**Kick-off memo: DN 250 turbomolecular pump**

Builders of coating and display tools need a large turbomolecular vacuum pump that bolts straight to the chamber. Their tools have no rack space, so the drive and its power supply must be part of the pump. We plan for 400 a year.

**Performance**
- Nitrogen speed at least 1,300 L/s.
- After a bake, below 5 × 10⁻⁹ mbar with a metal inlet seal and the backing pump at 10⁻³ mbar. The inlet flange is baked at 80 °C.
- Full speed within 10 minutes.
- Mounting upright, on its side or inlet down.
- Two years of continuous running between services at our works.

**Size**
- At most 450 mm below the inlet face, 210 mm from the inlet axis (without hoses and cables) and 45 kg.

**Safety and care**
- Granules of 5 mm and over must not reach the rotor.
- Process dust and vapour must be kept away from the bearings.
- A sudden air inrush at full speed must not drive the rotor into fixed parts.
- If the rotor bursts, every fragment stays inside.
- The electronics can be exchanged on the tool with the vacuum closed.

**Site services**
- Water at 15 to 30 °C, up to 6 bar. It may warm by 10 K at 1.5 L/min.
- Dry nitrogen at 1.5 bar absolute, for purging and venting.
- Single-phase mains, 100 to 240 V, on a 10 A circuit.

**Connections, all fixed by the tools**
- Inlet DN 250 ISO-F: 335 mm outside, twelve 11 mm holes on 310 mm.
- Backing line DN 40 KF.
- Water G 3/8 female, twice; nitrogen G 1/4 female.
- Mains IEC 60320 C14.
- One 25-way and two 9-way female D-sub sockets, and two three-pin M8 sockets for accessories.

Processes and suppliers are open.

## Design

**What the targets demand**

1. **Blade speed.** Nitrogen at room temperature strikes an opening at about 11.8 L/s per cm². A rotor of 244 mm with a 112 mm hub offers 369 cm², or 4,350 L/s if every molecule were kept. The target needs 30% of them. That takes blades nearly as fast as the molecules (470 m/s on average), so I set 30,000 rpm: 0.122 m × 3,142 rad/s = 383 m/s at the tips.

2. **Rows.** From 10⁻³ to 5 × 10⁻⁹ mbar is a compression of 200,000. Eight rotor rows and seven stator rows must each average 2.3. The first row is 26 mm high and steep, for speed. The last five are 6 mm high and flat, for compression.

3. **Stored energy.** Rotor inertia is about 0.027 kg m², so ½ × 0.027 × 3,142² = 133 kJ has to be contained in a burst.

**Rotor and bearings inside each other**

4. **One-piece rotor.** Separate discs on a shaft would each have a bore, where spin stress is highest and the fit loosens. I mill all rows from one forging of aluminium 2618, which keeps its strength when warm. The hub has no centre hole. First-row blades taper from 4 to 1.8 mm. A parallel blade would pull ½ρω²(R² − r²) = 160 MPa at its root; with the taper and the sloping top edge it is about 95 MPa. The root corner may see 250 MPa, an estimate to be tested.

5. **Bell over the bearings.** The rotor is hollow from below (76 mm bore), and a 72 mm column of the base stands inside it. With a solid rotor above the column, the pump would be at least 51 mm taller: 451 mm, over the limit before the shaft's head is counted.

6. **Greased ceramic ball bearings.** Oil fed from a sump fails inlet down. Magnetic bearings do not wear, but need sensors, coils and touch-down bearings in the same column. Two 7003 bearings run at 26 mm × 30,000 = 780,000 mm/min, which suits grease.

7. **Preload for every position.** What spins weighs about 72 N. A wave spring of 127 N leaves 127 − 72 = 55 N on the upper bearing inlet down; upright that bearing carries 199 N. A spring under 72 N would let the shaft drop.

8. **Floating sleeve.** Both bearings sit in one hardened sleeve on three O-rings, with a cushion ring at each end. It meets metal after 0.15 mm. Fully tilted, 0.3 mm over 101 mm becomes 0.43 mm at the first blade tips. The cold tip gap is 1 mm, about 0.6 mm hot. Oil between the lower two O-rings damps the sleeve and carries heat off the upper bearing.

9. **Rotor seat.** The rotor's 36 mm spigot lies inside the shaft's steel head, 0.03 mm tight. Aluminium outgrows steel by 36 × 11 × 10⁻⁶ × 80 K = 0.03 mm, so warmth tightens the fit. A steel spigot inside the rotor would come loose.

**Stators round a rotor that cannot come apart**

10. Whole stator rings cannot pass the blades, so each row is two halves. Their rims are clamped between stepped spacer rings, and the housing's shoulder presses on the stack. The housing stops 0.6 mm short of the base, so its eight M8 screws clamp the stack. Housing and stack put about 15 mm of aluminium or more round every rotor row. All stator rows are milled from plate. Stamped 1.2 mm sheet would be cheaper for the last four, but it stays clear of the rotor only to about 60 mbar across a row, by estimate, and one atmosphere shared evenly over 15 rows is already 1,013 / 15 = 68 mbar. What bends in the sheet is a spoke 4.5 mm wide, with 4.5 × 1.2³ / 12 = 0.65 mm⁴. A milled blade, 14 mm wide and 1.6 mm thick, has 4.8 mm⁴ and stays clear to about 60 × 4.8 / 0.65 = 440 mbar. That leaves the second and third stator rows as the weakest: their blades are 49 mm long instead of 31 and, at about 16 × 1.7 mm (6.6 mm⁴), bend about (49 / 31)³ × 4.8 / 6.6 = 2.9 times as far, so they stay clear only to about 440 / 2.9 = 150 mbar.

**Drive without a shaft seal**

11. The motor runs in the backing vacuum, and only glass-sealed pins pass to air. It gives 0.2 Nm up to 24,000 rpm, then 500 W. Run-up takes 0.027 × 2,513 / 0.2 = 340 s, then 48 kJ / 500 W = 96 s.

12. **Electronics underneath.** A 40 mm thick, 102 mm wide power supply in a 7 mm case beside the 308 mm body would reach 216 mm from the axis at its corners. Two drums below the base hold the electronics within the body's outline.

**Heat, gas and splinters**

13. **Water between its two customers.** Channels in the base would leave one aluminium wall between water and vacuum. Instead an 8 × 1 mm stainless tube is bedded in the cooling drum's roof, with the base above and the converter below.

14. **Purge and vent.** Two solenoid valves sit in a recess of the base. Nitrogen enters above the upper bearing and leaves by the backing line. Orifices of 0.06 and 0.25 mm meter purge and vent.

15. **Guard.** Woven wire at 4 mm pitch leaves 3.5 mm openings. Its rim has the rotor's diameter as its bore, so it covers no blades.

**How 400 a year are made**

- Housing, base, spacers, port (6061-T6): turned, then milled and drilled where needed. The base's bearing bore and stator seat are cut in one chucking.
- Rotor: turned, then five-axis milled. The flat blades end in 0.5 mm upright lands instead of feather edges.
- Stator rows (6061-T6): five-axis milled from plate, 14 halves a pump or 5,600 a year.
- Drums (A356): sand cast with 2° draft and fillets; seats machined.
- Shaft (42CrMo4) and sleeve (420 stainless): turned, hardened, ground, with reliefs at the shoulders.
- Panels, floor, guard rim: laser cut.
- Retainer, motor cover, distance tube, thrust ring, filter body, water nipples: turned. Valve and water blocks: milled. Cooling tube: bent.
- Bought: bearings, spring, motor kit, feedthrough, valves, orifices, power supply, sockets, seals, screws, wire cloth, line filter (not in the model yet).

**Order of assembly**

1. Slide the retainer onto the shaft first, because the shaft's head traps it. Then add the upper bearing, distance tube, sleeve, spring, thrust ring, lower bearing, armature and nut to make a cartridge.
2. Warm the base to 130 °C and drop in the motor stator. The 70 mm bore grows 0.18 mm against 0.1 mm of interference.
3. Fit the cartridge and stop screw; screw the retainer down through the holes in the shaft's head; fill and bleed the oil.
4. Draw the rotor down with eight M5 screws. Trim at speed, under a vacuum hood, with set screws in two planes 100 mm apart. A remainder of 2 g mm gives 20 N a plane. Stack and housing are not yet on, so the hood must stand inside an armoured guard proved against a burst of 133 kJ.
5. Fit the main O-ring, then stator halves and spacers from the bottom up, then the housing.
6. Add motor cover, feedthrough, port and valves; leak-test.
7. Add cooling drum with converter, control panel, supply drum, floor; last the guard.

**Check against the brief**

- Speed 1,300 L/s: to be tested; estimate 1,550.
- Below 5 × 10⁻⁹ mbar: to be tested; an estimated compression of 500,000 gives 2 × 10⁻⁹ for nitrogen; 3 × 10⁻¹⁰ would take 1.5 × 10⁻⁴ mbar at the backing port. Both hold only with the purge closed: its 0.6 mbar L/s would need a backing pump of 600 L/s to stay at 10⁻³ mbar.
- Bake at 80 °C: to be tested, as is the pump's rating of 100 °C. The rotor cools only by radiation and through its bearings.
- Run-up: to be tested; 7.3 minutes by calculation, before gas drag and bearing friction, on an estimated inertia.
- Any position: to be tested. The preload holds, with 55 N left at worst, but the sleeve sags on its O-rings with the pump on its side.
- Two years between services: to be tested. Bearing exchange then needs a rebalance, and the electronics must come off before the housing can be lifted.
- Height: met, 400 mm. Reach: met, 185 mm, at the backing port. Mass: met, 42 kg.
- Granules: met, 3.5 mm openings.
- Bearings kept clean: to be tested. The gas filter has no hose connection. A piped supply screws into the G 1/4 thread instead, so a 20 µm line filter with G 1/4 ends has to come in the box and must still be added to the parts.
- Air inrush: to be tested. The shaft has stops both ways, and the last four stator rows stay clear to an estimated 440 mbar across a row, but the second and third only to 150 mbar. If the last four alone shared the atmosphere, each would take 1,013 / 4 = 253 mbar; a first shock on a single row could be higher. Each row's share must be worked out before release; where it exceeds these limits, the blades must be made thicker.
- Burst: to be tested. No sum yet shows that the wall and the eight M8 screws hold fragments with 133 kJ, or that none leaves through the inlet, where only the wire guard stands; both need working out first.
- Electronics exchange: met; supply and converter come off from below and the control panel from the side, while cover and feedthrough stay sealed.
- Water: warming met. Even if all 700 W reached it, 700 / (0.025 kg/s × 4,190) = 6.7 K. At 6 bar the tube wall sees only 0.6 MPa × 3 / 1 = 1.8 MPa; the brazed joints and sealing rings are to be tested. That water at 30 °C keeps bearings, motor and electronics cool enough isn't shown; their temperatures are still to be calculated.
- Nitrogen: to be tested; from 1.5 bar the orifices pass an estimated 0.6 and 11 mbar L/s.
- Mains: met, 700 VA or 7 A at 100 V.
- Connections: met to the listed standards; the backing port's bore is 39 mm.
- Volume: 400 a year suits these processes; not costed.

design.py (build123d, millimetres) builds the pieces and their assembly, and ends with product, the parts list, where each made piece names the folder of its shop programs. Its other words: bodies: what moves as one, the first standing still; joins: how the copies of a body hold; joints: a tree, each at 0 in the pose drawn; order: each copy with the way it comes from, and how far; show: about six seconds of the product at work; yearly: how many are made in a year; spec: the ratings, loads, sizes and flows of such a product; harnesses: wires and cables with their ends, holds and runs, cut to length; fills: oil, gas, sand, potting or vacuum in a vessel, not drawn; tolerances: datums, sizes and fits that matter, by piece. Part 1 of 2:

FILE: design.py
"""Turbomolecular pump, DN 250 ISO-F: eight rotor rows on ball bearings, water cooled, with its drive built in."""
import math
from collections import namedtuple

from build123d import *


Holes = namedtuple("Holes", "face spots d depth pitch head edge", defaults=(0, None, 0))  # tapped if it has a pitch; head: a counterbore; edge: a chamfer at the mouth
Groove = namedtuple("Groove", "r z0 z1")
UP, DOWN = (Align.CENTER, Align.CENTER, Align.MIN), (Align.CENTER, Align.CENTER, Align.MAX)


def polar(r, *angles):
    return [(r * math.cos(math.radians(a)), r * math.sin(math.radians(a))) for a in angles]


def circle(r, count, start=0):
    return polar(r, *(start + 360 * k / count for k in range(count)))


def grid(xs, ys):
    return [(x, y) for x in xs for y in ys]


def top(z):
    return Plane.XY.offset(z)


def under(z):
    """A face that looks down; its y runs against the piece's."""
    return Plane((0, 0, z), (1, 0, 0), (0, 0, -1))


def side(angle, r, z=0):
    """A face that looks outward at this angle and radius; its y is up."""
    return Plane((*polar(r, angle)[0], z), polar(1, angle + 90)[0], polar(1, angle)[0])


def undercut(r, deep, z0, z1):
    """A stretch of a profile that stands back from r, between two gentle slopes."""
    return [(r, z0), (r + deep, z0 + 2), (r + deep, z1 - 2), (r, z1)]


# Tiers
BODY_R, EDGE = 154, 0.5
BREAK = 0.3  # the chamfer on the other cut edges that a hand meets
FLOOR_T, SUPPLY_H, COOLER_H, BASE_H, HOUSING_H = 5, 53, 66, 100, 176
Z_COOLER = FLOOR_T + SUPPLY_H
Z_BASE = Z_COOLER + COOLER_H
Z_HOUSING = Z_BASE + BASE_H
Z_INLET = Z_HOUSING + HOUSING_H
PLAY = 0.04  # on the radius of a spigot
G38, G14, G_PITCH = 16.662, 13.157, 1.337  # ISO 228 pipe threads

# Rotor: z = 0 is the top of the hub
Z_ROTOR = Z_INLET - 18
TIP_R, HUB_R, HUB_PROUD, TIP_DROP, BLADE_START = 122, 56, 2, 8, 1
WAIST_R, BELL_R, BELL_FILLET, WEB_T = 64, 38, 3, 32
PILOT_R, PILOT_H = 18, 7  # the rotor's spigot lies inside the shaft's steel head, so that speed and heat tighten it
PILOT_FIT_R, PILOT_END = PILOT_R + 0.015, -WEB_T - PILOT_H
GAP, BLADE_T = 1.1, 2.6  # between the rows; a blade's thickness round the circle
BLADE_LAND = 0.5  # a flat-lying blade ends in an upright land at both edges
# slot: the light between two blades, seen along the axis; thick: at root and tip; waist: the rotor's radius inside a stator
Row = namedtuple("Row", "high blades root_r slot thick waist land", defaults=(2, (BLADE_T, BLADE_T), WAIST_R, BLADE_LAND))
ROTOR_ROWS = [Row(26, 22, HUB_R, thick=(4, 1.8), land=0),
              Row(11, 30, 66), Row(11, 36, 74), Row(6, 40, 84), *4 * [Row(6, 44, 92)]]
UPPER_STATOR, MIDDLE_STATOR = Row(12, 26, 68, 3.2), Row(8, 32, 74, 3.2)
LOWER_STATOR = Row(5.4, 40, 92, 1.6, waist=72, land=0.8)  # the higher land makes the whole blade thicker, against an air inrush
STATOR_ROWS = [UPPER_STATOR, *2 * [MIDDLE_STATOR], *4 * [LOWER_STATOR]]
ROW_TOPS = [-HUB_PROUD - sum(r.high + s.high + 2 * GAP for r, s in zip(ROTOR_ROWS[:k], STATOR_ROWS)) for k in range(len(ROTOR_ROWS))]
ROTOR_END = ROW_TOPS[-1] - ROTOR_ROWS[-1].high
ROTOR_OUT = [(TIP_R, ROTOR_END), (TIP_R, -HUB_PROUD - TIP_DROP), (HUB_R, -HUB_PROUD), (HUB_R, -EDGE), (HUB_R - EDGE, 0)]
ROTOR_IN = [(BELL_R, ROTOR_END), (BELL_R, -WEB_T), (PILOT_FIT_R, -WEB_T), (PILOT_FIT_R, PILOT_END + 1),
            (PILOT_R - 0.1, PILOT_END + 1), (PILOT_R - 0.1, PILOT_END), (0, PILOT_END), (0, 0)]
ROTOR_GROOVES = [Groove(s.waist, z, z + s.high + 2 * GAP) for z, s in zip(ROW_TOPS[1:], STATOR_ROWS)]
HUB_HOLES = Holes(top(0), circle(27, 8), 5.5, WEB_T, head=(9.5, 6), edge=BREAK)
# Two of the screw holes are tapped M6 x 0.75 for a puller, which bears on the other screws, run back
PULLER_TAPS = HUB_HOLES._replace(spots=HUB_HOLES.spots[::4], d=6, depth=18, pitch=0.75)
# Shaft, armature and rotor are trimmed as one, at speed in their own bearings, by set screws in two rings of holes
TRIM_HOLES = 12
TRIM_TAPS = [Holes(side(360 * k / TRIM_HOLES, g.r, (g.z0 + g.z1) / 2), [(0, 0)], 4, 7, 0.7) for g in (ROTOR_GROOVES[0], ROTOR_GROOVES[-1]) for k in range(TRIM_HOLES)]
TRIMMED = [TRIM_TAPS[k] for k in (0, 3, 18, 21)]
ROTOR_HOLES = [HUB_HOLES._replace(spots=[spot for spot in HUB_HOLES.spots if spot not in PULLER_TAPS.spots]),
               PULLER_TAPS, Holes(top(0), PULLER_TAPS.spots, PULLER_TAPS.d - PULLER_TAPS.pitch, WEB_T), *TRIM_TAPS]

# Stator stack: each rim lies on the land of the ring below, inside the skirt of the ring above
BORE_R, LAND_R, STACK_R, LAND_H, SKIRT_LAP = TIP_R + 1, 129, 134, 2, 1.5
WAIST_GAP, STATOR_OUT_R, SPLIT = 1.2, LAND_R - 0.2, 0.1
Z_STATORS = [Z_ROTOR + z + GAP for z in ROW_TOPS[1:]]
Spacer = namedtuple("Spacer", "rim high")  # from the underside of the rim that it clamps to its own land
TOP_SPACER = Spacer(UPPER_STATOR.high, 22)
MIDDLE_SPACER = Spacer(MIDDLE_STATOR.high, Z_STATORS[0] - Z_STATORS[1])
LOWER_SPACER = Spacer(LOWER_STATOR.high, Z_STATORS[-2] - Z_STATORS[-1])

# Housing: z = 0 is the top of the base; it stops short of it, so that its screws clamp the stack
FLANGE_R, FLANGE_T, CENTRING_R, CENTRING_H = 167.5, 16, 130.5, 4.5  # DN 250 ISO-F, ISO 1609
SEAL_LAND_R, SEAL_LAND_H, NECK_R, BELT_H, CONE_TOP, CLAMP_GAP = 145, 0.5, 143, 20, 128, 0.6
THROAT_R, FUNNEL_TOP, FUNNEL_H = 126, 158, 6
GUARD_SEAT, GUARD_SEAT_R = HOUSING_H - 7.5, 128.8
GUARD_GROOVE = Groove(GUARD_SEAT_R + 0.6, GUARD_SEAT, GUARD_SEAT + 1.7)  # under a lip with a lead-in
SHOULDER = Z_STATORS[0] + TOP_SPACER.high - Z_HOUSING
HOUSING_OUT = [(BODY_R - EDGE, CLAMP_GAP), (BODY_R, CLAMP_GAP + EDGE), (BODY_R, BELT_H), (NECK_R, CONE_TOP), (NECK_R, HOUSING_H - FLANGE_T),
               (FLANGE_R - EDGE, HOUSING_H - FLANGE_T), (FLANGE_R, HOUSING_H - FLANGE_T + EDGE), (FLANGE_R, HOUSING_H - SEAL_LAND_H - EDGE),
               (FLANGE_R - EDGE, HOUSING_H - SEAL_LAND_H), (SEAL_LAND_R + SEAL_LAND_H, HOUSING_H - SEAL_LAND_H), (SEAL_LAND_R, HOUSING_H)]
HOUSING_IN = [(STACK_R + 1.2, CLAMP_GAP), (STACK_R, 3), (STACK_R, SHOULDER), (BORE_R, SHOULDER),
              (BORE_R, FUNNEL_TOP - FUNNEL_H), (THROAT_R, FUNNEL_TOP), (THROAT_R, GUARD_SEAT), (GUARD_SEAT_R, GUARD_SEAT), (GUARD_SEAT_R, GUARD_GROOVE.z1 + 0.3),
              (GUARD_GROOVE.r, HOUSING_H - CENTRING_H), (CENTRING_R, HOUSING_H - CENTRING_H), (CENTRING_R, HOUSING_H - BREAK), (CENTRING_R + BREAK, HOUSING_H)]
FLANGE_HOLES = Holes(top(HOUSING_H - SEAL_LAND_H), circle(155, 12, 15), 11, FLANGE_T, edge=BREAK)
BOLT_R = 144
HOUSING_TAPS = Holes(under(CLAMP_GAP), polar(BOLT_R, 58, 103, 148, 193, 238, 283, 328, 8), 8, 18, 1.25)  # the last steps aside for the port

# Splinter guard: the cloth is welded under the rim; in use the centring ring of the inlet seal shuts the rim in
RIM_R, RIM_IN_R, RIM_T = 128.3, 122, 1.5
LUG_R, LUG_OUT, LUGS = 3, 1, 3  # two are hooked into the housing, and the last snaps in
CLOTH_R, WIRE_D, MESH, DOME = 125, 0.5, 4, 5
CLOTH_Z = GUARD_SEAT - WIRE_D - DOME * (1 - (RIM_IN_R / CLOTH_R) ** 2)

# Bearing cartridge and motor, in heights over the base's underside
BEARING_IN_R, BEARING_R, BEARING_W, BALL_D, BALLS = 8.5, 17.5, 10, 5.2, 13  # 7003
LOWER_BEARING, UPPER_BEARING, ABUT_R = 52, 131, 11
THRUST_T, SPRING_H, SPRING_T, SPRING_IN_R, WAVES, LIFT = 3, 2, 0.6, 13.9, 3, 0.2  # LIFT: how far an air inrush can raise the rotor
SLEEVE_Z, SLEEVE_L, SLEEVE_IN_R, SLEEVE_BORE_R = 50, 105, 12.5, 23
FLOAT = 0.15  # the sleeve's way on its O-rings, sideways and endwise: it stops on metal before a blade or the shaft can rub
DAMPER_R, DAMPER_CORD, DAMPERS = 21, 2.5, (7, 88, 99)  # oil lies between the lower two, purge gas between the upper two
SLEEVE_R, NOSE_R, NOSE_H = SLEEVE_BORE_R - FLOAT, 20, SLEEVE_BORE_R - DAMPER_R - FLOAT  # each nose carries a cushion O-ring
COLUMN_R, COLUMN_TOP, RETAINER_T = 36, 159, 5
MOTOR_R, MOTOR_IN_R, MOTOR_Z, MOTOR_L, WINDING_H, ARMATURE_R, ARMATURE_IN_R, ARMATURE_Z = 35, 17, 11, 25, 10, 16, 8, 9
NUT_D, NUT_PITCH, NUT_R, NUT_H = 15, 1, 12.5, 8
SHAFT_END, SHAFT_NECK_R, SHAFT_FLANGE_R, SHAFT_FLANGE_T = -2, 15, 34, 18
ARMATURE_FIT_R, MOTOR_FIT_R = ARMATURE_IN_R + 0.012, MOTOR_R - 0.05  # tight seats
BEARING_FIT_R = BEARING_IN_R + 0.001  # js4: the rings slide on at 80 C, and the nut clamps them
SHAFT_SEAT = Z_ROTOR - WEB_T - Z_BASE
ABUT_Z, NECK_Z = UPPER_BEARING + BEARING_W, COLUMN_TOP + RETAINER_T + 2
SHAFT_WAIST = undercut(BEARING_FIT_R, -0.2, LOWER_BEARING + BEARING_W + 4, UPPER_BEARING - 4)  # the ends of the seats centre the distance tube
SHAFT_OUT = [(NUT_D / 2 - 1, SHAFT_END), (NUT_D / 2, SHAFT_END + 1), (NUT_D / 2, ARMATURE_Z + 3), (ARMATURE_FIT_R, ARMATURE_Z + 4), (ARMATURE_FIT_R, LOWER_BEARING + 0.5),
             (BEARING_FIT_R, LOWER_BEARING + 1.5), *SHAFT_WAIST, (BEARING_FIT_R, ABUT_Z), (ABUT_R, ABUT_Z), (ABUT_R, NECK_Z), (SHAFT_NECK_R, NECK_Z + 4),
             (SHAFT_NECK_R, SHAFT_SEAT - SHAFT_FLANGE_T - 4), (SHAFT_NECK_R + 4, SHAFT_SEAT - SHAFT_FLANGE_T), (SHAFT_FLANGE_R, SHAFT_SEAT - SHAFT_FLANGE_T),
             (SHAFT_FLANGE_R, SHAFT_SEAT)]
RECESS_Z = SHAFT_SEAT - PILOT_H - 1
SHAFT_RELIEFS = [Groove(NUT_D / 2 - 0.8, ARMATURE_Z + 1, ARMATURE_Z + 3), Groove(BEARING_IN_R - 0.3, ABUT_Z - 2, ABUT_Z)]
RECESS_RELIEF = Groove(PILOT_R + 0.3, RECESS_Z + 0.2, RECESS_Z + 1.7)
CENTRE_H = 3
CENTRE_R = CENTRE_H * math.tan(math.radians(30))
SHAFT_IN = [(CENTRE_R, SHAFT_END), (0, SHAFT_END + CENTRE_H), (0, RECESS_Z - CENTRE_H), (CENTRE_R, RECESS_Z),
            (PILOT_R, RECESS_Z), (PILOT_R, SHAFT_SEAT - 1), (PILOT_R + EDGE, SHAFT_SEAT)]
RETAINER_HOLES = Holes(top(RETAINER_T), circle(29, 4, 22.5), 4.5, RETAINER_T)
SHAFT_HOLES = [Holes(top(SHAFT_SEAT), HUB_HOLES.spots, 5, 11, 0.8),  # blind, so that no fore-vacuum reaches the inlet
               RETAINER_HOLES._replace(face=top(SHAFT_SEAT), depth=SHAFT_FLANGE_T),  # the key reaches the retainer screws through these
               Holes(top(RECESS_Z), circle(PILOT_R - 1.5, 2), 2, SHAFT_FLANGE_T - PILOT_H + 3)]  # they vent the recess
SPRING_SEAT = LOWER_BEARING + BEARING_W + THRUST_T + SPRING_H - SLEEVE_Z
SLEEVE_END = [(NOSE_R, 0), (NOSE_R, NOSE_H), (SLEEVE_R - EDGE, NOSE_H), (SLEEVE_R, NOSE_H + EDGE)]
SLEEVE_OUT = [*SLEEVE_END, *((r, SLEEVE_L - z) for r, z in SLEEVE_END[::-1])]
SLEEVE_IN = [(BEARING_R + EDGE, 0), (BEARING_R + 0.01, 1.5), (BEARING_R + 0.01, SPRING_SEAT), (SLEEVE_IN_R, SPRING_SEAT), (SLEEVE_IN_R, UPPER_BEARING - SLEEVE_Z),
             (BEARING_R + 0.002, UPPER_BEARING - SLEEVE_Z), (BEARING_R + 0.002, SLEEVE_L - 1.5), (BEARING_R + EDGE, SLEEVE_L)]
SLEEVE_GROOVES = [Groove(DAMPER_R, z - 1.6, z + 1.6) for z in DAMPERS]
SLEEVE_RELIEFS = [Groove(BEARING_R + 0.3, SPRING_SEAT - 1.1, SPRING_SEAT), Groove(BEARING_R + 0.3, UPPER_BEARING - SLEEVE_Z, UPPER_BEARING - SLEEVE_Z + 1.1)]
PURGE_Z = SLEEVE_Z + sum(DAMPERS[1:]) / 2
SLEEVE_HOLES = [Holes(side(a, SLEEVE_R, PURGE_Z - SLEEVE_Z), [(0, 0)], 4, 7) for a in (0, 180)]  # purge gas, over the upper bearing
DISTANCE_L = UPPER_BEARING - LOWER_BEARING - BEARING_W
DISTANCE_OUT, DISTANCE_IN = [(ABUT_R, 0), (ABUT_R, DISTANCE_L)], [(BEARING_IN_R + 0.015, 0), (BEARING_IN_R + 0.015, DISTANCE_L)]
THRUST_H = THRUST_T + SPRING_H - LIFT
THRUST_OUT = [(BEARING_R - PLAY, 0), (BEARING_R - PLAY, THRUST_T), (SPRING_IN_R - 0.4, THRUST_T), (SPRING_IN_R - 0.4, THRUST_H)]
THRUST_IN = [(SLEEVE_IN_R, 0), (SLEEVE_IN_R, THRUST_H)]
RETAINER_END = SLEEVE_Z + SLEEVE_L + FLOAT - COLUMN_TOP
RETAINER_OUT = [(SLEEVE_BORE_R - PLAY, RETAINER_END), (SLEEVE_BORE_R - PLAY, 0), (COLUMN_R, 0), (COLUMN_R, RETAINER_T - EDGE), (COLUMN_R - EDGE, RETAINER_T)]
RETAINER_IN = [(ABUT_R + 0.5, RETAINER_END), (ABUT_R + 0.5, RETAINER_T)]

# Motor cover and feedthrough: a wall parts the room for the slack of the leads from the shaft
COVER_R, COVER_H, COVER_WALL, COVER_IN_R, COVER_LIP = 50, 32, 3, 33, MOTOR_Z - 0.5  # the lip keeps a hot stator in its seat
CORD, SEAT_W, SEAT_H = 3, 3.8, 2.3  # static O-rings and their seats
COVER_OUT = [(COVER_R - EDGE, -COVER_H), (COVER_R, EDGE - COVER_H), (COVER_R, 0), (MOTOR_R - PLAY, 0), (MOTOR_R - PLAY, COVER_LIP)]
FEED_R, FEED_FLANGE_R, FEED_T, PIN_L = 27, 39, 5, 4
COVER_FLOOR, NUT_WELL_R, NUT_WELL_Z, LEAD_R = COVER_LIP - WINDING_H, NUT_R + 2, SHAFT_END - 2, 22.5
POWER_PIN_X, SENSOR_PIN_X = -3, 4
PIN_SPOTS = [*grid([POWER_PIN_X], (-5, 0, 5)), *grid([SENSOR_PIN_X], (-4.5, -1.5, 1.5, 4.5))]
COVER_IN = [(FEED_R + SEAT_W, -COVER_H), (FEED_R + SEAT_W, SEAT_H - COVER_H), (FEED_R, SEAT_H - COVER_H), (FEED_R, NUT_WELL_Z - COVER_WALL), (0, NUT_WELL_Z - COVER_WALL),
            (0, NUT_WELL_Z), (NUT_WELL_R, NUT_WELL_Z), (NUT_WELL_R, COVER_FLOOR), (COVER_IN_R, COVER_FLOOR), (COVER_IN_R, COVER_LIP)]
LEAD_HOLES = Holes(under(NUT_WELL_Z - COVER_WALL), circle(LEAD_R, 2, 90), 8, COVER_FLOOR - NUT_WELL_Z + COVER_WALL)
COVER_HOLES = Holes(under(-COVER_H), circle(44, 6), 5.5, COVER_H)
FEED_TAPS = Holes(under(-COVER_H), circle(35, 6, 30), 3, 6, 0.5)

# Foreline port: z = 0 is the flat of the base
PORT_A, PORT_FLAT, PORT_Z = -30, 146.5, 48
PORT_W, PORT_H, PORT_T, PORT_CORNER, PORT_L, PORT_FOOT_R, PORT_FOOT_H = 94, 84, 6, 3, 36, 27, 12
KF_R, KF_T, KF_TUBE_R, KF_RECESS_R, KF_RECESS_H, KF_BORE_R, KF_TAPER = 27.5, 3, 22.25, 20.6, 2.5, 19.5, 15  # DN 40 KF, ISO 2861
PORT_PILOT_R, PORT_PILOT_H = 22, 5
PORT_BLANK_R = 63
PORT_OUT = [(PORT_PILOT_R - 0.1, -PORT_PILOT_H), (PORT_PILOT_R - 0.1, 0), (PORT_BLANK_R, 0), (PORT_BLANK_R, PORT_T), (PORT_FOOT_R, PORT_T), (KF_TUBE_R, PORT_T + PORT_FOOT_H),
            *((r, PORT_L - KF_T - (KF_R - r) * math.tan(math.radians(KF_TAPER))) for r in (KF_TUBE_R, KF_R - BREAK)),
            (KF_R, PORT_L - KF_T + BREAK), (KF_R, PORT_L - BREAK), (KF_R - BREAK, PORT_L)]
PORT_IN = [(KF_BORE_R, -PORT_PILOT_H), (KF_BORE_R, PORT_L - KF_RECESS_H - BREAK), (KF_BORE_R + BREAK, PORT_L - KF_RECESS_H),
           (KF_RECESS_R, PORT_L - KF_RECESS_H), (KF_RECESS_R, PORT_L - BREAK), (KF_RECESS_R + BREAK, PORT_L)]
PORT_HOLES = Holes(top(PORT_T), grid((-40, 40), (-34, 34)), 6.6, PORT_T)
PORT_FACE = side(PORT_A, PORT_FLAT, PORT_Z)

# Valve block: z = 0 is the back of the base's well, z runs outward and y is up
WELL_BACK, BLOCK_Z, BLOCK_W, BLOCK_H, BLOCK_L = 80, 30, 20, 24, 64
FOOT_H, FOOT_T, GALLERY_Y, GALLERY_D = 48, 6, 3.5, 4.5
VALVES_AT, VALVE_W, VALVE_H, VALVE_L, COIL_H = (18, 39), 20, 28, 34, 34
VALVE_SPOTS = grid((-7, 7), (-8.5, 8.5))
SMALL_CORD, SMALL_SEAT_H = 1.5, 1.15
ORIFICE_D, ORIFICE_L, PURGE_BORE, VENT_BORE = 2.5, 4, 0.06, 0.25  # 0.6 and 11 mbar L/s of nitrogen from 1.5 bar
BLOCK_FACE = side(-90, WELL_BACK, BLOCK_Z)
VALVE_FACES = [Plane((BLOCK_W / 2, 0, z), (0, 0, -1), (1, 0, 0)) for z in VALVES_AT]
FOOT_HOLES = Holes(top(FOOT_T), [(5.5, -19), (-5.5, 19)], 4.5, FOOT_T)
GAS_PORT = Holes(top(BLOCK_L), [(0, 0)], G14, 12, G_PITCH)
BLOCK_HOLES = [FOOT_HOLES, GAS_PORT,
               Holes(top(BLOCK_L - 15), [(0, -GALLERY_Y)], GALLERY_D, 32.5),  # gas in
               Holes(under(0), [(0, -GALLERY_Y)], GALLERY_D, 41, head=(10, SMALL_SEAT_H)),  # gas out
               *[Holes(f, [(0, -GALLERY_Y)], 2, BLOCK_W / 2) for f in VALVE_FACES],
               *[Holes(f, [(0, GALLERY_Y)], 2, BLOCK_W / 2, head=(ORIFICE_D, ORIFICE_L + EDGE)) for f in VALVE_FACES],
               *[Holes(f, VALVE_SPOTS, 3, 7, 0.5) for f in VALVE_FACES]]
WASHER_T, COLLAR_H, RUN_OUT = 1.5, 1, 3  # a stud's collar centres its sealing ring, and its thread begins at RUN_OUT
FILTER_AF, FILTER_L, FILTER_STUD, DISC_R, DISC_T = 17, 26, 11, 7, 3
FILTER_OUT = [(G14 / 2 - 1, -FILTER_STUD), (G14 / 2, 1 - FILTER_STUD), (G14 / 2, 0), (10, 0), (10, FILTER_L - 12), (8.2, FILTER_L)]
FILTER_IN = [(3.5, -FILTER_STUD), (3.5, FILTER_L - DISC_T - 1), (DISC_R - 0.05, FILTER_L - DISC_T - 1), (DISC_R - 0.05, FILTER_L)]
FILTER_RELIEF = Groove(G14 / 2 - 1, -RUN_OUT, -COLLAR_H)

# Base: z = 0 is its underside
SPIGOT_TOP = Z_STATORS[-1] - Z_BASE
BASE_OUT = [(BODY_R - EDGE, 0), (BODY_R, EDGE), (BODY_R, BASE_H - EDGE), (BODY_R - EDGE, BASE_H), (STACK_R - PLAY, BASE_H), (STACK_R - PLAY, SPIGOT_TOP - LAND_H),
            (LAND_R - PLAY, SPIGOT_TOP - LAND_H), (LAND_R - PLAY, SPIGOT_TOP), (COLUMN_R, SPIGOT_TOP), (COLUMN_R, COLUMN_TOP)]
MOTOR_BORE = [(MOTOR_R + SEAT_W, 0), (MOTOR_R + SEAT_W, SEAT_H), (MOTOR_R, SEAT_H), (MOTOR_R, MOTOR_Z), (MOTOR_FIT_R, MOTOR_Z + 1), (MOTOR_FIT_R, MOTOR_Z + MOTOR_L),
              (MOTOR_R - 2, MOTOR_Z + MOTOR_L), (MOTOR_R - 2, SLEEVE_Z - 3), (BEARING_R, SLEEVE_Z - 3)]
SLEEVE_BORE = [(BEARING_R, SLEEVE_Z - FLOAT), (SLEEVE_BORE_R, SLEEVE_Z - FLOAT), (SLEEVE_BORE_R, COLUMN_TOP - 2), (SLEEVE_BORE_R + 0.7, COLUMN_TOP)]
# Every drilling meets the bore in an undercut, which the O-rings pass free; the thin oil film between the lower two damps and cools the upper bearing
UNDERCUTS = [undercut(SLEEVE_BORE_R, 0.7, *ends) for ends in ((60, 104), (120, 135), (PURGE_Z - 3.5, PURGE_Z + 3.5))]
BASE_IN = [*MOTOR_BORE, *SLEEVE_BORE[:2], *sum(UNDERCUTS, []), *SLEEVE_BORE[2:]]
MAIN_CORD, MAIN_GROOVE = 4, Groove(STACK_R - 3.1, BASE_H + 7, BASE_H + 12.4)
SUMP_R, SUMP_ISLAND_R, SUMP_FRONT, SUMP_Z = 118, 50, 66, 26  # the gas channel behind the recess
BAY_Z0, BAY_Z1, BAY_BACK, BAY_HALF, BAY_FLARE = 19, 89, 105, 75, 20
WELL, WELL_CORNER = [(-50, -170), (138, -170), (50, -WELL_BACK), (-42, -WELL_BACK)], 10
GLAND_X, GLAND_Z, DUCT_Y, DUCT_D = -64, 47, 87, 24
CABLE_D, GLAND_SPOTS = 4, grid((2.4, -2.4), [0])
GLAND_FACE = Plane((GLAND_X, -BAY_BACK, GLAND_Z), (1, 0, 0), (0, -1, 0))
PURGE_RISE, RISER_R = 50, 27  # the gas climbs a slanted drilling, then an upright one in the column's wall
PURGE_GROOVE = Groove(RISER_R - 0.5, PURGE_Z - 1.5, PURGE_Z + 1.5)
PURGE_FACE = Plane((0, -WELL_BACK, BLOCK_Z + GALLERY_Y), (1, 0, 0), (0, *polar(-1, PURGE_RISE)[0])).offset(3)
OIL_TAP = Holes(side(-90, WELL_BACK, 65), [(-14, 0)], 6, 12, 1)
BLEED_TAP = Holes(side(180, COLUMN_R, 125), [(0, 0)], 4, 14, 0.7, (9, 3.5))  # oil is fed from below until it shows here; the air above takes its expansion
KEY_TAP = Holes(side(0, COLUMN_R, PURGE_Z), [(0, 0)], 3, 11, 0.5, (6, 3.5))  # its screw's tip stands free in a hole of the sleeve, against turning
SHORT_BOLTS = Holes(under(BAY_Z1), HOUSING_TAPS.spots[:2], 9, BASE_H - BAY_Z1, head=(14, 5), edge=BREAK)
LONG_BOLTS = Holes(under(0), HOUSING_TAPS.spots[2:], 9, BASE_H, head=(14, 24), edge=BREAK)
DRUM_TAPS = Holes(under(0), [*grid([-38], (-68, 68)), *grid([58], (-58, 58))], 6, 14, 1)
EYE_SEATS = [Holes(side(a, BODY_R, 74), [(0, 0)], 26, 1.5, edge=EDGE + BREAK) for a in (0, -135, 135)]  # for DIN 580 lifting eyes
BASE_HOLES = [SHORT_BOLTS, LONG_BOLTS, DRUM_TAPS,
              Holes(under(0), COVER_HOLES.spots, 5, 10, 0.8), Holes(top(COLUMN_TOP), RETAINER_HOLES.spots, 4, 9, 0.7),
              Holes(PORT_FACE, PORT_HOLES.spots, 6, 12, 1), Holes(BLOCK_FACE, FOOT_HOLES.spots, 4, 8, 0.7),
              Holes(GLAND_FACE, [(0, 0)], 16, 13, 1.5), OIL_TAP, BLEED_TAP, KEY_TAP,
              *[Holes(seat.face.offset(-seat.depth), seat.spots, 10, 20.5, 1.5, edge=BREAK) for seat in EYE_SEATS]]
DEEP_HOLES = [Holes(PURGE_FACE, [(0, 0)], 3, 86), Holes(top(COLUMN_TOP), [(0, -RISER_R)], 3, 63), OIL_TAP._replace(d=4, depth=66, pitch=0)]
PURGE_SPOT = Holes(PURGE_FACE, [(0, 0)], 4, 5.5)  # a spot face, square to the slanted drilling, inside the valve block's O-ring
CABLE_DUCT = Holes(under(0), [(GLAND_X, DUCT_Y)], DUCT_D, GLAND_Z + 10)
FORELINE_BORE = Holes(PORT_FACE, [(0, 0)], 2 * PORT_PILOT_R, 60, head=(2 * (PORT_PILOT_R + SEAT_W), SEAT_H))

# Water block and cooling tube: z = 0 is the top of the cooling drum, x runs outward
WATER_A, WATER_FLAT, WATER_FLAT_H, WATER_W, WATER_H, WATER_BACK, WATER_Y, WATER_Z = -86, 149, 28, 58, 26, 105, 18, -12
TUBE_D, TUBE_WALL, TUBE_Z, LOOP_R, TUBE_BEND, TUBE_TURN, SOCKET_L, BED_PLAY = 8, 1, -6, 64, 24, 45, 8, 0.5
TUBE_COS, TUBE_SIN = polar(1, TUBE_TURN)[0]
TUBE_SLANT = ((LOOP_R + TUBE_BEND) * TUBE_COS - WATER_Y - TUBE_BEND) / TUBE_SIN
TUBE_LEG = WATER_BACK + SOCKET_L - (LOOP_R + TUBE_BEND) * TUBE_SIN - TUBE_SLANT * TUBE_COS
TUBE_RUNS = [(TUBE_LEG, TUBE_BEND, -TUBE_TURN), (TUBE_SLANT, LOOP_R, 180 + 2 * TUBE_TURN), (TUBE_SLANT, TUBE_BEND, -TUBE_TURN)]  # a straight, then a bend
WATER_PORTS = Holes(side(0, WATER_FLAT, WATER_Z), [(-WATER_Y, 0), (WATER_Y, 0)], G38, 13, G_PITCH, (20.5, 1))  # the recess confines the sealing ring
WATER_BOLT = Holes(side(0, WATER_FLAT, -21), [(0, 0)], 3.4, WATER_FLAT - WATER_BACK, head=(6, 25))
WATER_HOLES = [WATER_PORTS, WATER_BOLT, Holes(side(180, -WATER_BACK, TUBE_Z), WATER_PORTS.spots, TUBE_D - 2 * TUBE_WALL, 30, head=(TUBE_D + 0.1, SOCKET_L))]
NIPPLE_AF, NIPPLE_L, NIPPLE_STUD, NIPPLE_SEAL_T = 19, 29, 12, 2
NIPPLE_OUT = [(G38 / 2 - 1, -NIPPLE_STUD), (G38 / 2, 1 - NIPPLE_STUD), (G38 / 2, 0), (11, 0), (11, 6), (9.4, 7), (8.5, 7), (8.5, 14), (7.5, 15),
              (6, 15), (6, 24), (5, 25), (5, NIPPLE_L - 1), (4.4, NIPPLE_L)]  # the plug of a quick coupling, whose balls lock in the groove behind the collar
NIPPLE_IN = [(3, -NIPPLE_STUD), (3, NIPPLE_L)]
NIPPLE_GROOVES = [Groove(G38 / 2 - 1, -RUN_OUT, -COLLAR_H), Groove(4.75, 19, 22)]

# Drums: z = 0 is the open rim
FLAT_X, WALL, ROOF_T, DRAFT, CAST_R, STOCK = 101, 7, 7, 2, 4, 3
TIE_SPOTS, TIE_BOSS_R, SINK_D, OPENING_R, RING_H = polar(BOLT_R, -103, -58, 58, 103, 148, -148), 9, 13.44, COVER_R + 1.5, 16
PANEL_W, PANEL_T, PANEL_SCREW_Y, WINDOW_W, WINDOW_EDGE, WINDOW_R = 184, 1.5, 87, 164, 5, 6.5
PANEL_FACE = side(0, FLAT_X - PANEL_T)
TIE_HOLES = Holes(top(SUPPLY_H), TIE_SPOTS, 6.6, SUPPLY_H)
TIE_RELIEFS = Holes(top(COOLER_H), TIE_SPOTS, 9, 46)
CONTROL_TAPS = Holes(PANEL_FACE, grid((-PANEL_SCREW_Y, PANEL_SCREW_Y), (8, 38)), 3, 10, 0.5)
MAINS_TAPS = CONTROL_TAPS._replace(spots=grid((-PANEL_SCREW_Y, PANEL_SCREW_Y), (9, 42)))
CLIP_TAPS = Holes(side(0, FLAT_X), grid((-108, 108), (25, 53)), 4, 7, 0.7)
DRUM_HOLES = Holes(under(COOLER_H - RING_H), DRUM_TAPS.spots, 6.6, RING_H, head=(12, 2))
BOARD_L, BOARD_W, BOARD_T, BOARD_X, BOARD_Z = 120, 74, 1.6, -91, 44
BOARD_SPOTS = grid((-55, 55), (-32, 32))
SUPPLY_X, SUPPLY_Y, MOTOR_Y = -42.5, 29.5, 26  # the two Mega-Fit headers
PEG_SPOTS = [*grid((SUPPLY_X - 6.2, SUPPLY_X + 6.2), [SUPPLY_Y - 3]), *grid([-3], (MOTOR_Y - 8, MOTOR_Y + 8))]
PAD_L, PAD_W, PAD_T, PAD_Y = 70, 16, 1, 12  # under the transistors
BOARD_FACE = Plane((BOARD_X, 0, BOARD_Z), (0, 1, 0), (0, 0, -1))
BOARD_TAPS = Holes(BOARD_FACE, BOARD_SPOTS, 3, 8, 0.5)
COOLER_HOLES = [TIE_RELIEFS, Holes(under(0), TIE_SPOTS, 6, 22, 1), DRUM_HOLES, BOARD_TAPS,
                Holes(top(COOLER_H), [(GLAND_X, -DUCT_Y)], DUCT_D, ROOF_T + 1), Holes(side(WATER_A, WATER_BACK, COOLER_H - 21), [(0, 0)], 3, 7, 0.5)]
MOUNT_W, MOUNT_H, MOUNT_Y = 19, 4.5, 95  # cable tie mounts
PSU_L, PSU_W, PSU_H, PSU_X, PSU_Z = 200, 102, 40, -42, SUPPLY_H - ROOF_T - 3
PSU_SPOTS, TERMINAL_Y, TERMINAL_L = grid((-40, 40), (-85, 85)), 45, 8
PSU_HOLES = Holes(top(SUPPLY_H), [(PSU_X + x, y) for x, y in PSU_SPOTS], 4.5, SUPPLY_H - PSU_Z)
EARTH_TAPS, LOCK_T = Holes(under(PSU_Z), [(50, -90), (50, -5)], 4, 12, 0.7), 0.5  # one for the inlet, one for the supply
DC_HOLE = Holes(top(SUPPLY_H), [(55, -TERMINAL_Y)], DUCT_D, ROOF_T + 1)

# Panels: x across, y up from the drum's rim, z = 0 is the back
DSub = namedtuple("DSub", "pins shell screws")  # IEC 60807-3
DSUB9, DSUB25, DSUB_H, DSUB_BACK = DSub(9, 16.3, 25), DSub(25, 38.4, 47), 7.9, 6
DSUBS = [(DSUB9, (-32, 50)), (DSUB9, (46.5, 23)), (DSUB25, (-19.5, 23))]
JACK_SPOTS = [(x + way * size.screws / 2, y) for size, (x, y) in DSUBS for way in (-1, 1)]
KEY_SPOTS, KEY_D = [(-77, 47), (-66, 47)], 7
LAMP_SPOTS, LAMP_D = [(-78, 38), (-56, 54), (-72, 55.5)], 3
ROUND_SPOTS, ROUND_D, ROUND_PITCH, ROUND_L, ROUND_PINS = [(-72, 18), (-57, 18)], 10, 0.75, 8, polar(1.7, 180, 0, 270)  # contacts 1, 3, 4 of a socket to IEC 61076-2-104, from outside
FRONT_L, FRONT_W, FRONT_AT, LINK_AT = 148, 52, (-7, 32.5), (46, 38)  # the board behind the panel
INLET_AT, INLET_W, INLET_H, INLET_T, INLET_SCREWS = (44.5, 33), 27.5, 20, 3, 40  # IEC 60320 C14
INLET_PINS = {"L": (-7, -2), "N": (7, -2), "E": (0, 2)}
CLIP_T, JACK_D = 2.4, 2.845
INLET_HOLES = Holes(top(PANEL_T), [(INLET_AT[0] + way * INLET_SCREWS / 2, INLET_AT[1]) for way in (-1, 1)], 3.4, PANEL_T)

# Nets, in the order of their pins
PHASES, SENSOR_NETS = ["U", "V", "W"], ["+5V", "HALL", "NTC", "GND"]
LINK_NETS = ["+5V", "GND", "+12V", "START", "STOP", "ENABLE", "RUN", "NORMAL", "READY", "TX", "RX", "DE"]


def turn(outside, inside=None, grooves=(), inner_grooves=()):
    """Revolves the section between two rising profiles of (r, z), less its grooves."""
    with BuildSketch(Plane.XZ, mode=Mode.PRIVATE) as section:
        Polygon(*outside, *(inside or [(0, outside[0][1]), (0, outside[-1][1])])[::-1], align=None)
        for cuts, way in ((grooves, Align.MIN), (inner_grooves, Align.MAX)):
            for r, z0, z1 in cuts:
                with Locations((r, z0)):
                    Rectangle(BODY_R, z1 - z0, align=(way, Align.MIN), mode=Mode.SUBTRACT)
    revolve(section.sketch, Axis.Z)


def places(holes, lift=0):
    """Where the head of a screw sits at each hole."""
    return [holes.face.location * Pos(x, y, lift - (holes.head[1] if holes.head else 0)) for x, y in holes.spots]


def drill(*sets):
    for holes in sets:
        with Locations(*places(holes._replace(head=None))):
            Cylinder(holes.d / 2, holes.depth, align=DOWN, mode=Mode.SUBTRACT)
            if holes.pitch:
                Cylinder(core(holes) / 2, holes.depth + 3 * holes.pitch, align=DOWN, mode=Mode.SUBTRACT)
            if holes.head:
                Cylinder(holes.head[0] / 2, holes.head[1], align=DOWN, mode=Mode.SUBTRACT)
            if holes.edge:
                Cone(mouth(holes) / 2, mouth(holes) / 2 + holes.edge, holes.edge, align=DOWN, mode=Mode.SUBTRACT)


def mouth(holes):
    return holes.head[0] if holes.head else holes.d


def core(holes):
    """The stock drill for a tap."""
    step = 0.05 if holes.d - holes.pitch < 13 else 0.25
    return round((holes.d - holes.pitch) / step) * step


def hexagon(flats, z0, z1, mode=Mode.ADD):
    with BuildSketch(top(z0), mode=Mode.PRIVATE) as outline:
        RegularPolygon(flats / 2, 6, major_radius=False)
    extrude(outline.sketch, z1 - z0, mode=mode)


def make_turned(*section, holes=()):
    with BuildPart() as piece:
        turn(*section)
        drill(*holes)
    return piece.part


def make_housing():
    with BuildPart() as housing:
        turn(HOUSING_OUT, HOUSING_IN, inner_grooves=[GUARD_GROOVE])
        drill(FLANGE_HOLES, FLANGE_HOLES._replace(face=under(HOUSING_H - FLANGE_T)), HOUSING_TAPS)
    return housing.part


def make_guard_rim(edge=BREAK):
    with BuildPart() as rim:
        with BuildSketch():
            Circle(RIM_R)
            with PolarLocations(RIM_R + LUG_OUT - LUG_R, LUGS, 45):
                Circle(LUG_R)
            Circle(RIM_IN_R, mode=Mode.SUBTRACT)
        extrude(amount=RIM_T)
        if edge:
            chamfer(rim.faces().sort_by(Axis.Z)[-1].inner_wires().edges(), edge)
    return rim.part


def blade_reach(row, r):
    """How far a blade leans to each side of its middle at this radius."""
    return r * math.tan(math.pi / row.blades) - (row.slot + BLADE_T) / 2


def blade(row, lean):
    """One twisted blade along +x, standing on z = 0; it rises toward +y if lean is 1, and falls if it is -1."""
    with BuildPart(mode=Mode.PRIVATE) as one:
        for r, thick in zip((row.root_r - 1.5, BORE_R + 1), row.thick):
            reach, half = blade_reach(row, r), thick / 2
            foot = [*([(reach + half, row.land)] if row.land else []), (reach + half, 0), (reach - half, 0)]
            with BuildSketch(Plane.YZ.offset(r)):
                Polygon(*((-lean * y, z) for y, z in foot), *((lean * y, row.high - z) for y, z in foot), align=None)
        loft(ruled=True)
    return one.part


def make_rotor():  # from a forged billet in temper T61; the ball mills leave fillets at the blades' roots
    blank, blades = make_turned(ROTOR_OUT, ROTOR_IN, ROTOR_GROOVES), []
    with BuildPart() as rotor:
        Cylinder(HUB_R, -ROTOR_END, align=DOWN)
        for waist in ROTOR_GROOVES:
            with Locations((0, 0, waist.z0)):
                Cylinder(waist.r, waist.z1 - waist.z0, align=UP)
        for row, z in zip(ROTOR_ROWS, ROW_TOPS):
            with Locations((0, 0, z)):
                Cylinder(row.root_r, row.high, align=DOWN)
            blades += PolarLocations(0, row.blades, BLADE_START) * (Pos(Z=z - row.high) * blade(row, -1) & blank).solid()
        add(blank, mode=Mode.INTERSECT)
        fillet(rotor.edges().sort_by_distance((BELL_R - 1, 1, -WEB_T)).filter_by(GeomType.CIRCLE)[0], BELL_FILLET)
        drill(*ROTOR_HOLES)
        add(blades)
    return rotor.part


def half_ring(row):
    with BuildSketch(mode=Mode.PRIVATE) as ring:
        Circle(STATOR_OUT_R)
        Circle(row.waist + WAIST_GAP, mode=Mode.SUBTRACT)
        split(bisect_by=Plane.ZX.offset(SPLIT))
    return ring.sketch


def make_milled_stator(row):
    one = blade(row, 1)
    with BuildPart() as stator:
        extrude(half_ring(row), row.high)
        with BuildSketch():
            Circle(BORE_R)
            Circle(row.root_r, mode=Mode.SUBTRACT)
        extrude(amount=row.high, mode=Mode.SUBTRACT)
        with PolarLocations(0, row.blades // 2, 180 / row.blades, 180):
            add(one)
    return stator.part


def make_upper_stator():
    return make_milled_stator(UPPER_STATOR)


def make_middle_stator():
    return make_milled_stator(MIDDLE_STATOR)


def make_lower_stator():
    return make_milled_stator(LOWER_STATOR)


def spacer_section(size):
    outside = [(STACK_R - 0.1, -SKIRT_LAP), (STACK_R - 0.1, size.high - LAND_H), (LAND_R - PLAY, size.high - LAND_H), (LAND_R - PLAY, size.high)]
    return outside, [(LAND_R, -SKIRT_LAP), (LAND_R, size.rim), (BORE_R, size.rim), (BORE_R, size.high)]


def make_top_spacer():
    return make_turned(*spacer_section(TOP_SPACER))


def make_middle_spacer():
    return make_turned(*spacer_section(MIDDLE_SPACER))


def make_lower_spacer():
    return make_turned(*spacer_section(LOWER_SPACER))


def make_shaft():
    return make_turned(SHAFT_OUT, SHAFT_IN, SHAFT_RELIEFS, [RECESS_RELIEF], holes=SHAFT_HOLES)


def make_bearing_sleeve():
    return make_turned(SLEEVE_OUT, SLEEVE_IN, SLEEVE_GROOVES, SLEEVE_RELIEFS, holes=SLEEVE_HOLES)


def make_distance_tube():
    return make_turned(DISTANCE_OUT, DISTANCE_IN)


def make_thrust_ring():
    return make_turned(THRUST_OUT, THRUST_IN)


def make_retainer():
    return make_turned(RETAINER_OUT, RETAINER_IN, holes=[RETAINER_HOLES])


def make_motor_cover():
    return make_turned(COVER_OUT, COVER_IN, holes=[COVER_HOLES, LEAD_HOLES, FEED_TAPS])


def sump_outline():
    """A horseshoe round the motor; the rib in its opening carries the purge and oil drillings."""
    with BuildSketch(mode=Mode.PRIVATE) as sump:
        Circle(SUMP_R)
        Circle(SUMP_ISLAND_R, mode=Mode.SUBTRACT)
        Rectangle(SUMP_ISLAND_R, SUMP_R, align=(Align.CENTER, Align.MAX), mode=Mode.SUBTRACT)
        split(bisect_by=Plane.ZX.offset(-SUMP_FRONT))
        fillet(sump.vertices().filter_by(lambda v: v.Y < -1), 8)
    return sump.sketch


def make_base():
    wing_x, wing_y = polar(BODY_R, -BAY_FLARE)[0]
    with BuildPart() as base:
        turn(BASE_OUT, BASE_IN, [MAIN_GROOVE], [PURGE_GROOVE])
        with BuildSketch(top(BASE_H)):  # ring channel under the last row
            Circle(BORE_R)
            Circle(COLUMN_R, mode=Mode.SUBTRACT)
        extrude(amount=SPIGOT_TOP - BASE_H, mode=Mode.SUBTRACT)
        extrude(Pos(Z=SUMP_Z) * sump_outline(), BASE_H - SUMP_Z, mode=Mode.SUBTRACT)
        with BuildSketch(top(BAY_Z0)):  # the wide recess
            Polygon((-BAY_HALF - wing_x, wing_y - BAY_BACK), (BAY_HALF + wing_x, wing_y - BAY_BACK), (BAY_HALF, -BAY_BACK), (-BAY_HALF, -BAY_BACK), align=None)
        extrude(amount=BAY_Z1 - BAY_Z0, mode=Mode.SUBTRACT)
        with BuildSketch() as well:  # the valves' well
            Polygon(*WELL, align=None)
            fillet(well.vertices(), WELL_CORNER)
        extrude(amount=BAY_Z1, mode=Mode.SUBTRACT)
        wall = base.faces().filter_by(GeomType.CYLINDER).sort_by(SortBy.AREA)[-1]
        chamfer(base.edges(Select.NEW).filter_by(GeomType.LINE) + wall.edges().filter_by_position(Axis.Z, 1, BASE_H - 1), BREAK)
        split(bisect_by=PORT_FACE, keep=Keep.BOTTOM)
        chamfer(base.edges().filter_by(PORT_FACE.location.x_axis), BREAK)
        drill(FORELINE_BORE, CABLE_DUCT, PURGE_SPOT, *EYE_SEATS, *BASE_HOLES, *DEEP_HOLES)
    return base.part


def port_outline():
    with BuildSketch(mode=Mode.PRIVATE) as plate:
        Rectangle(PORT_W, PORT_H)
        chamfer(plate.vertices(), PORT_CORNER)
    return plate.sketch


def make_foreline_port():
    with BuildPart() as port:
        turn(PORT_OUT, PORT_IN)
        extrude(port_outline(), PORT_L, both=True, mode=Mode.INTERSECT)
        chamfer(port.faces().filter_by(Plane.XY).filter_by_position(Axis.Z, 1, PORT_T + 1)[0].outer_wire().edges(), BREAK)
        drill(PORT_HOLES)
    return port.part


def block_outline():
    """The valve block from the side: x outward, y up."""
    with BuildSketch(mode=Mode.PRIVATE) as tee:
        Rectangle(BLOCK_L, BLOCK_H, align=(Align.MIN, Align.CENTER))
        Rectangle(FOOT_T, FOOT_H, align=(Align.MIN, Align.CENTER))
        fillet(tee.vertices().sort_by_distance((FOOT_T, 0))[:2], 3.2)
    return tee.sketch


def make_valve_block():
    with BuildPart() as block:
        extrude(Plane.ZY * block_outline(), BLOCK_W / 2, both=True)
        drill(*BLOCK_HOLES)
    return block.part

def make_filter_body():
    with BuildPart() as body:
        turn(FILTER_OUT, FILTER_IN, [FILTER_RELIEF])
        hexagon(FILTER_AF, -FILTER_STUD, FILTER_L, Mode.INTERSECT)
    return body.part


def make_water_nipple():
    with BuildPart() as nipple:
        turn(NIPPLE_OUT, NIPPLE_IN, NIPPLE_GROOVES)
        hexagon(NIPPLE_AF, -NIPPLE_STUD, NIPPLE_L, Mode.INTERSECT)
    return nipple.part


def make_water_block():
    with BuildPart() as block:
        with Locations((WATER_BACK, 0)):
            Box(WATER_FLAT - WATER_BACK, WATER_W - 0.2, WATER_H, align=(Align.MIN, Align.CENTER, Align.MAX))
        fillet(block.edges().filter_by(Axis.Z).group_by(Axis.X)[0], 5.5)
        drill(*WATER_HOLES)
    return block.part


def tube_path():
    with BuildLine(mode=Mode.PRIVATE) as path:
        at, heading = Vector(WATER_BACK + SOCKET_L, WATER_Y), Vector(-1, 0)
        for straight, radius, angle in TUBE_RUNS:
            bend = JernArc(Line(at, at + heading * straight) @ 1, heading, radius, angle)
            at, heading = bend @ 1, bend % 1
        Line(at, at + heading * TUBE_LEG)
    return path.wire()


def make_cooling_tube():
    with BuildPart() as tube:
        with BuildSketch(Plane.YZ.offset(WATER_BACK + SOCKET_L)), Locations((WATER_Y, 0)):
            Circle(TUBE_D / 2)
            Circle(TUBE_D / 2 - TUBE_WALL, mode=Mode.SUBTRACT)
        sweep(path=tube_path())
    return tube.part


def tube_bed():
    """The groove in which the tube is bedded."""
    return Rot(Z=WATER_A) * Face(tube_path().offset_2d(TUBE_D / 2 + BED_PLAY))


def water_pocket():
    with BuildSketch(mode=Mode.PRIVATE) as pocket, Locations(Rot(Z=WATER_A) * Pos(WATER_BACK, 0)):
        RectangleRounded(WATER_W, WATER_W, 5, align=(Align.MIN, Align.CENTER))
    return pocket.sketch


def drum_outline(grow=0):
    with BuildSketch(mode=Mode.PRIVATE) as outline:
        Circle(BODY_R + grow)
        split(bisect_by=Plane.YZ.offset(FLAT_X + grow), keep=Keep.BOTTOM)
    return outline.sketch


def drum_room(high):
    """The cast inside of a drum."""
    with BuildPart(mode=Mode.PRIVATE) as room:
        with BuildSketch(top(-STOCK)) as plan:
            add(drum_outline(-WALL))
            with Locations(*TIE_SPOTS):
                Circle(TIE_BOSS_R, mode=Mode.SUBTRACT)
            offset(amount=-2 * CAST_R)
            offset(amount=2 * CAST_R)
        extrude(amount=STOCK + high - ROOF_T, taper=DRAFT)
        fillet(room.edges().group_by(Axis.Z)[-1], CAST_R - 1)
    return room.part


def pad(outline, high, deep):
    """A boss under a drum's roof, with draft and a fillet at its root."""
    with BuildPart(mode=Mode.PRIVATE) as boss:
        with Locations(under(high)):
            Box(3 * BODY_R, 3 * BODY_R, ROOF_T - 0.1, align=UP)
        extrude(under(high) * outline, deep, taper=DRAFT)
        fillet(boss.edges(Select.NEW), CAST_R - 1)
    return boss.part


def cooler_pads(stock=0):
    """The tube's ring and its way to the water block, that block's boss, and the seats of the board."""
    outward, on_board = Rot(Z=-WATER_A), Pos(BOARD_X, 0) * Rot(Z=-90)
    return [pad(Circle(LOOP_R + 11), COOLER_H, RING_H),
            *[pad(Pos(spot) * Circle(10), COOLER_H, RING_H) for spot in DRUM_HOLES.spots],
            pad(outward * Pos(LOOP_R + 11, 0) * RectangleRounded(46, WATER_W + 8, CAST_R), COOLER_H, RING_H),
            pad(outward * Pos(WATER_BACK + 15, 0) * RectangleRounded(WATER_W, WATER_W + 14, CAST_R), COOLER_H, WATER_FLAT_H + ROOF_T),
            *[pad(on_board * Pos(spot) * Circle(5), COOLER_H, COOLER_H - BOARD_Z + stock) for spot in BOARD_SPOTS],
            pad(on_board * Pos(0, PAD_Y) * RectangleRounded(PAD_L + 2, PAD_W + 2, CAST_R), COOLER_H, COOLER_H - BOARD_Z - PAD_T + stock)]


def window(high):
    with BuildSketch(mode=Mode.PRIVATE) as opening, Locations((0, WINDOW_EDGE)):
        RectangleRounded(WINDOW_W, high - ROOF_T - WINDOW_EDGE + 2, WINDOW_R, align=(Align.CENTER, Align.MIN))
    return opening.sketch


def drum(high, pads):
    """A drum's shell with the seat and window of its panel."""
    with BuildPart(mode=Mode.PRIVATE) as shell:
        turn([(BODY_R - EDGE, 0), (BODY_R, EDGE), (BODY_R, high - EDGE), (BODY_R - EDGE, high)])
        split(bisect_by=Plane.YZ.offset(FLAT_X), keep=Keep.BOTTOM)
        add(drum_room(high) - pads, mode=Mode.SUBTRACT)
        with Locations(PANEL_FACE):
            Box(PANEL_W + 0.6, 2 * high, PANEL_T, align=UP, mode=Mode.SUBTRACT)
        chamfer(shell.faces().group_by(Axis.X)[-1].edges().filter_by(lambda e: math.hypot(FLAT_X, e.center().Y) < BODY_R - 1), BREAK)
        extrude(PANEL_FACE * window(high), -2 * WALL, mode=Mode.SUBTRACT)
    return shell.part


def make_cooling_drum():
    shell = drum(COOLER_H, cooler_pads())
    with BuildPart() as cooler:
        add(shell)
        Hole(OPENING_R)
        extrude(Pos(Z=COOLER_H) * tube_bed(), TUBE_D / 2 - TUBE_Z, dir=(0, 0, -1), mode=Mode.SUBTRACT)
        with Locations(side(WATER_A, WATER_FLAT, COOLER_H)):
            Box(2 * WATER_W, 2 * WATER_FLAT_H, WALL, align=UP, mode=Mode.SUBTRACT)
        chamfer(cooler.edges(Select.NEW).sort_by(SortBy.LENGTH)[-2:], BREAK)
        extrude(Pos(Z=COOLER_H) * water_pocket(), -WATER_H, mode=Mode.SUBTRACT)
        drill(CONTROL_TAPS, CLIP_TAPS, *COOLER_HOLES)
    return cooler.part


def supply_pads(stock=0):
    """The seats of the power supply and the earth screws."""
    seats = [Pos(PSU_X, 0) * RectangleRounded(PSU_W, PSU_L, CAST_R), *(Pos(spot) * Circle(10) for spot in EARTH_TAPS.spots)]
    return [pad(seat, SUPPLY_H, SUPPLY_H - PSU_Z + stock) for seat in seats]


def make_supply_drum():
    shell = drum(SUPPLY_H, supply_pads())
    with BuildPart() as supply:
        add(shell)
        drill(TIE_HOLES, MAINS_TAPS, PSU_HOLES, EARTH_TAPS, DC_HOLE)
    return supply.part


def make_floor_plate():
    with BuildPart() as floor:
        extrude(drum_outline(-EDGE), FLOOR_T)
        with Locations(under(0)), Locations(*TIE_SPOTS):
            CounterSinkHole(TIE_HOLES.d / 2, SINK_D / 2, counter_sink_angle=90)
    return floor.part


def dee(size, grow=0):
    """The D of a D-sub shell."""
    with BuildSketch(mode=Mode.PRIVATE) as outline:
        Trapezoid(size.shell + 0.8 + 2 * grow, DSUB_H + 2 * grow, 80, rotation=180)
        fillet(outline.vertices(), 2.5 + grow)
    return outline.sketch


def make_control_panel():
    with BuildPart() as panel:
        with BuildSketch():
            with Locations((0, COOLER_H / 2)):
                RectangleRounded(PANEL_W, COOLER_H - 0.6, 1)
            for size, at in DSUBS:
                add(Pos(at) * dee(size, 1.2), mode=Mode.SUBTRACT)
            for spots, d in ((CONTROL_TAPS.spots, 3.4), (JACK_SPOTS, 3.2), (KEY_SPOTS, KEY_D + 1), (LAMP_SPOTS, LAMP_D + 0.6), (ROUND_SPOTS, ROUND_D + 0.5)):
                with Locations(*spots):
                    Circle(d / 2, mode=Mode.SUBTRACT)
        extrude(amount=PANEL_T)
    return panel.part
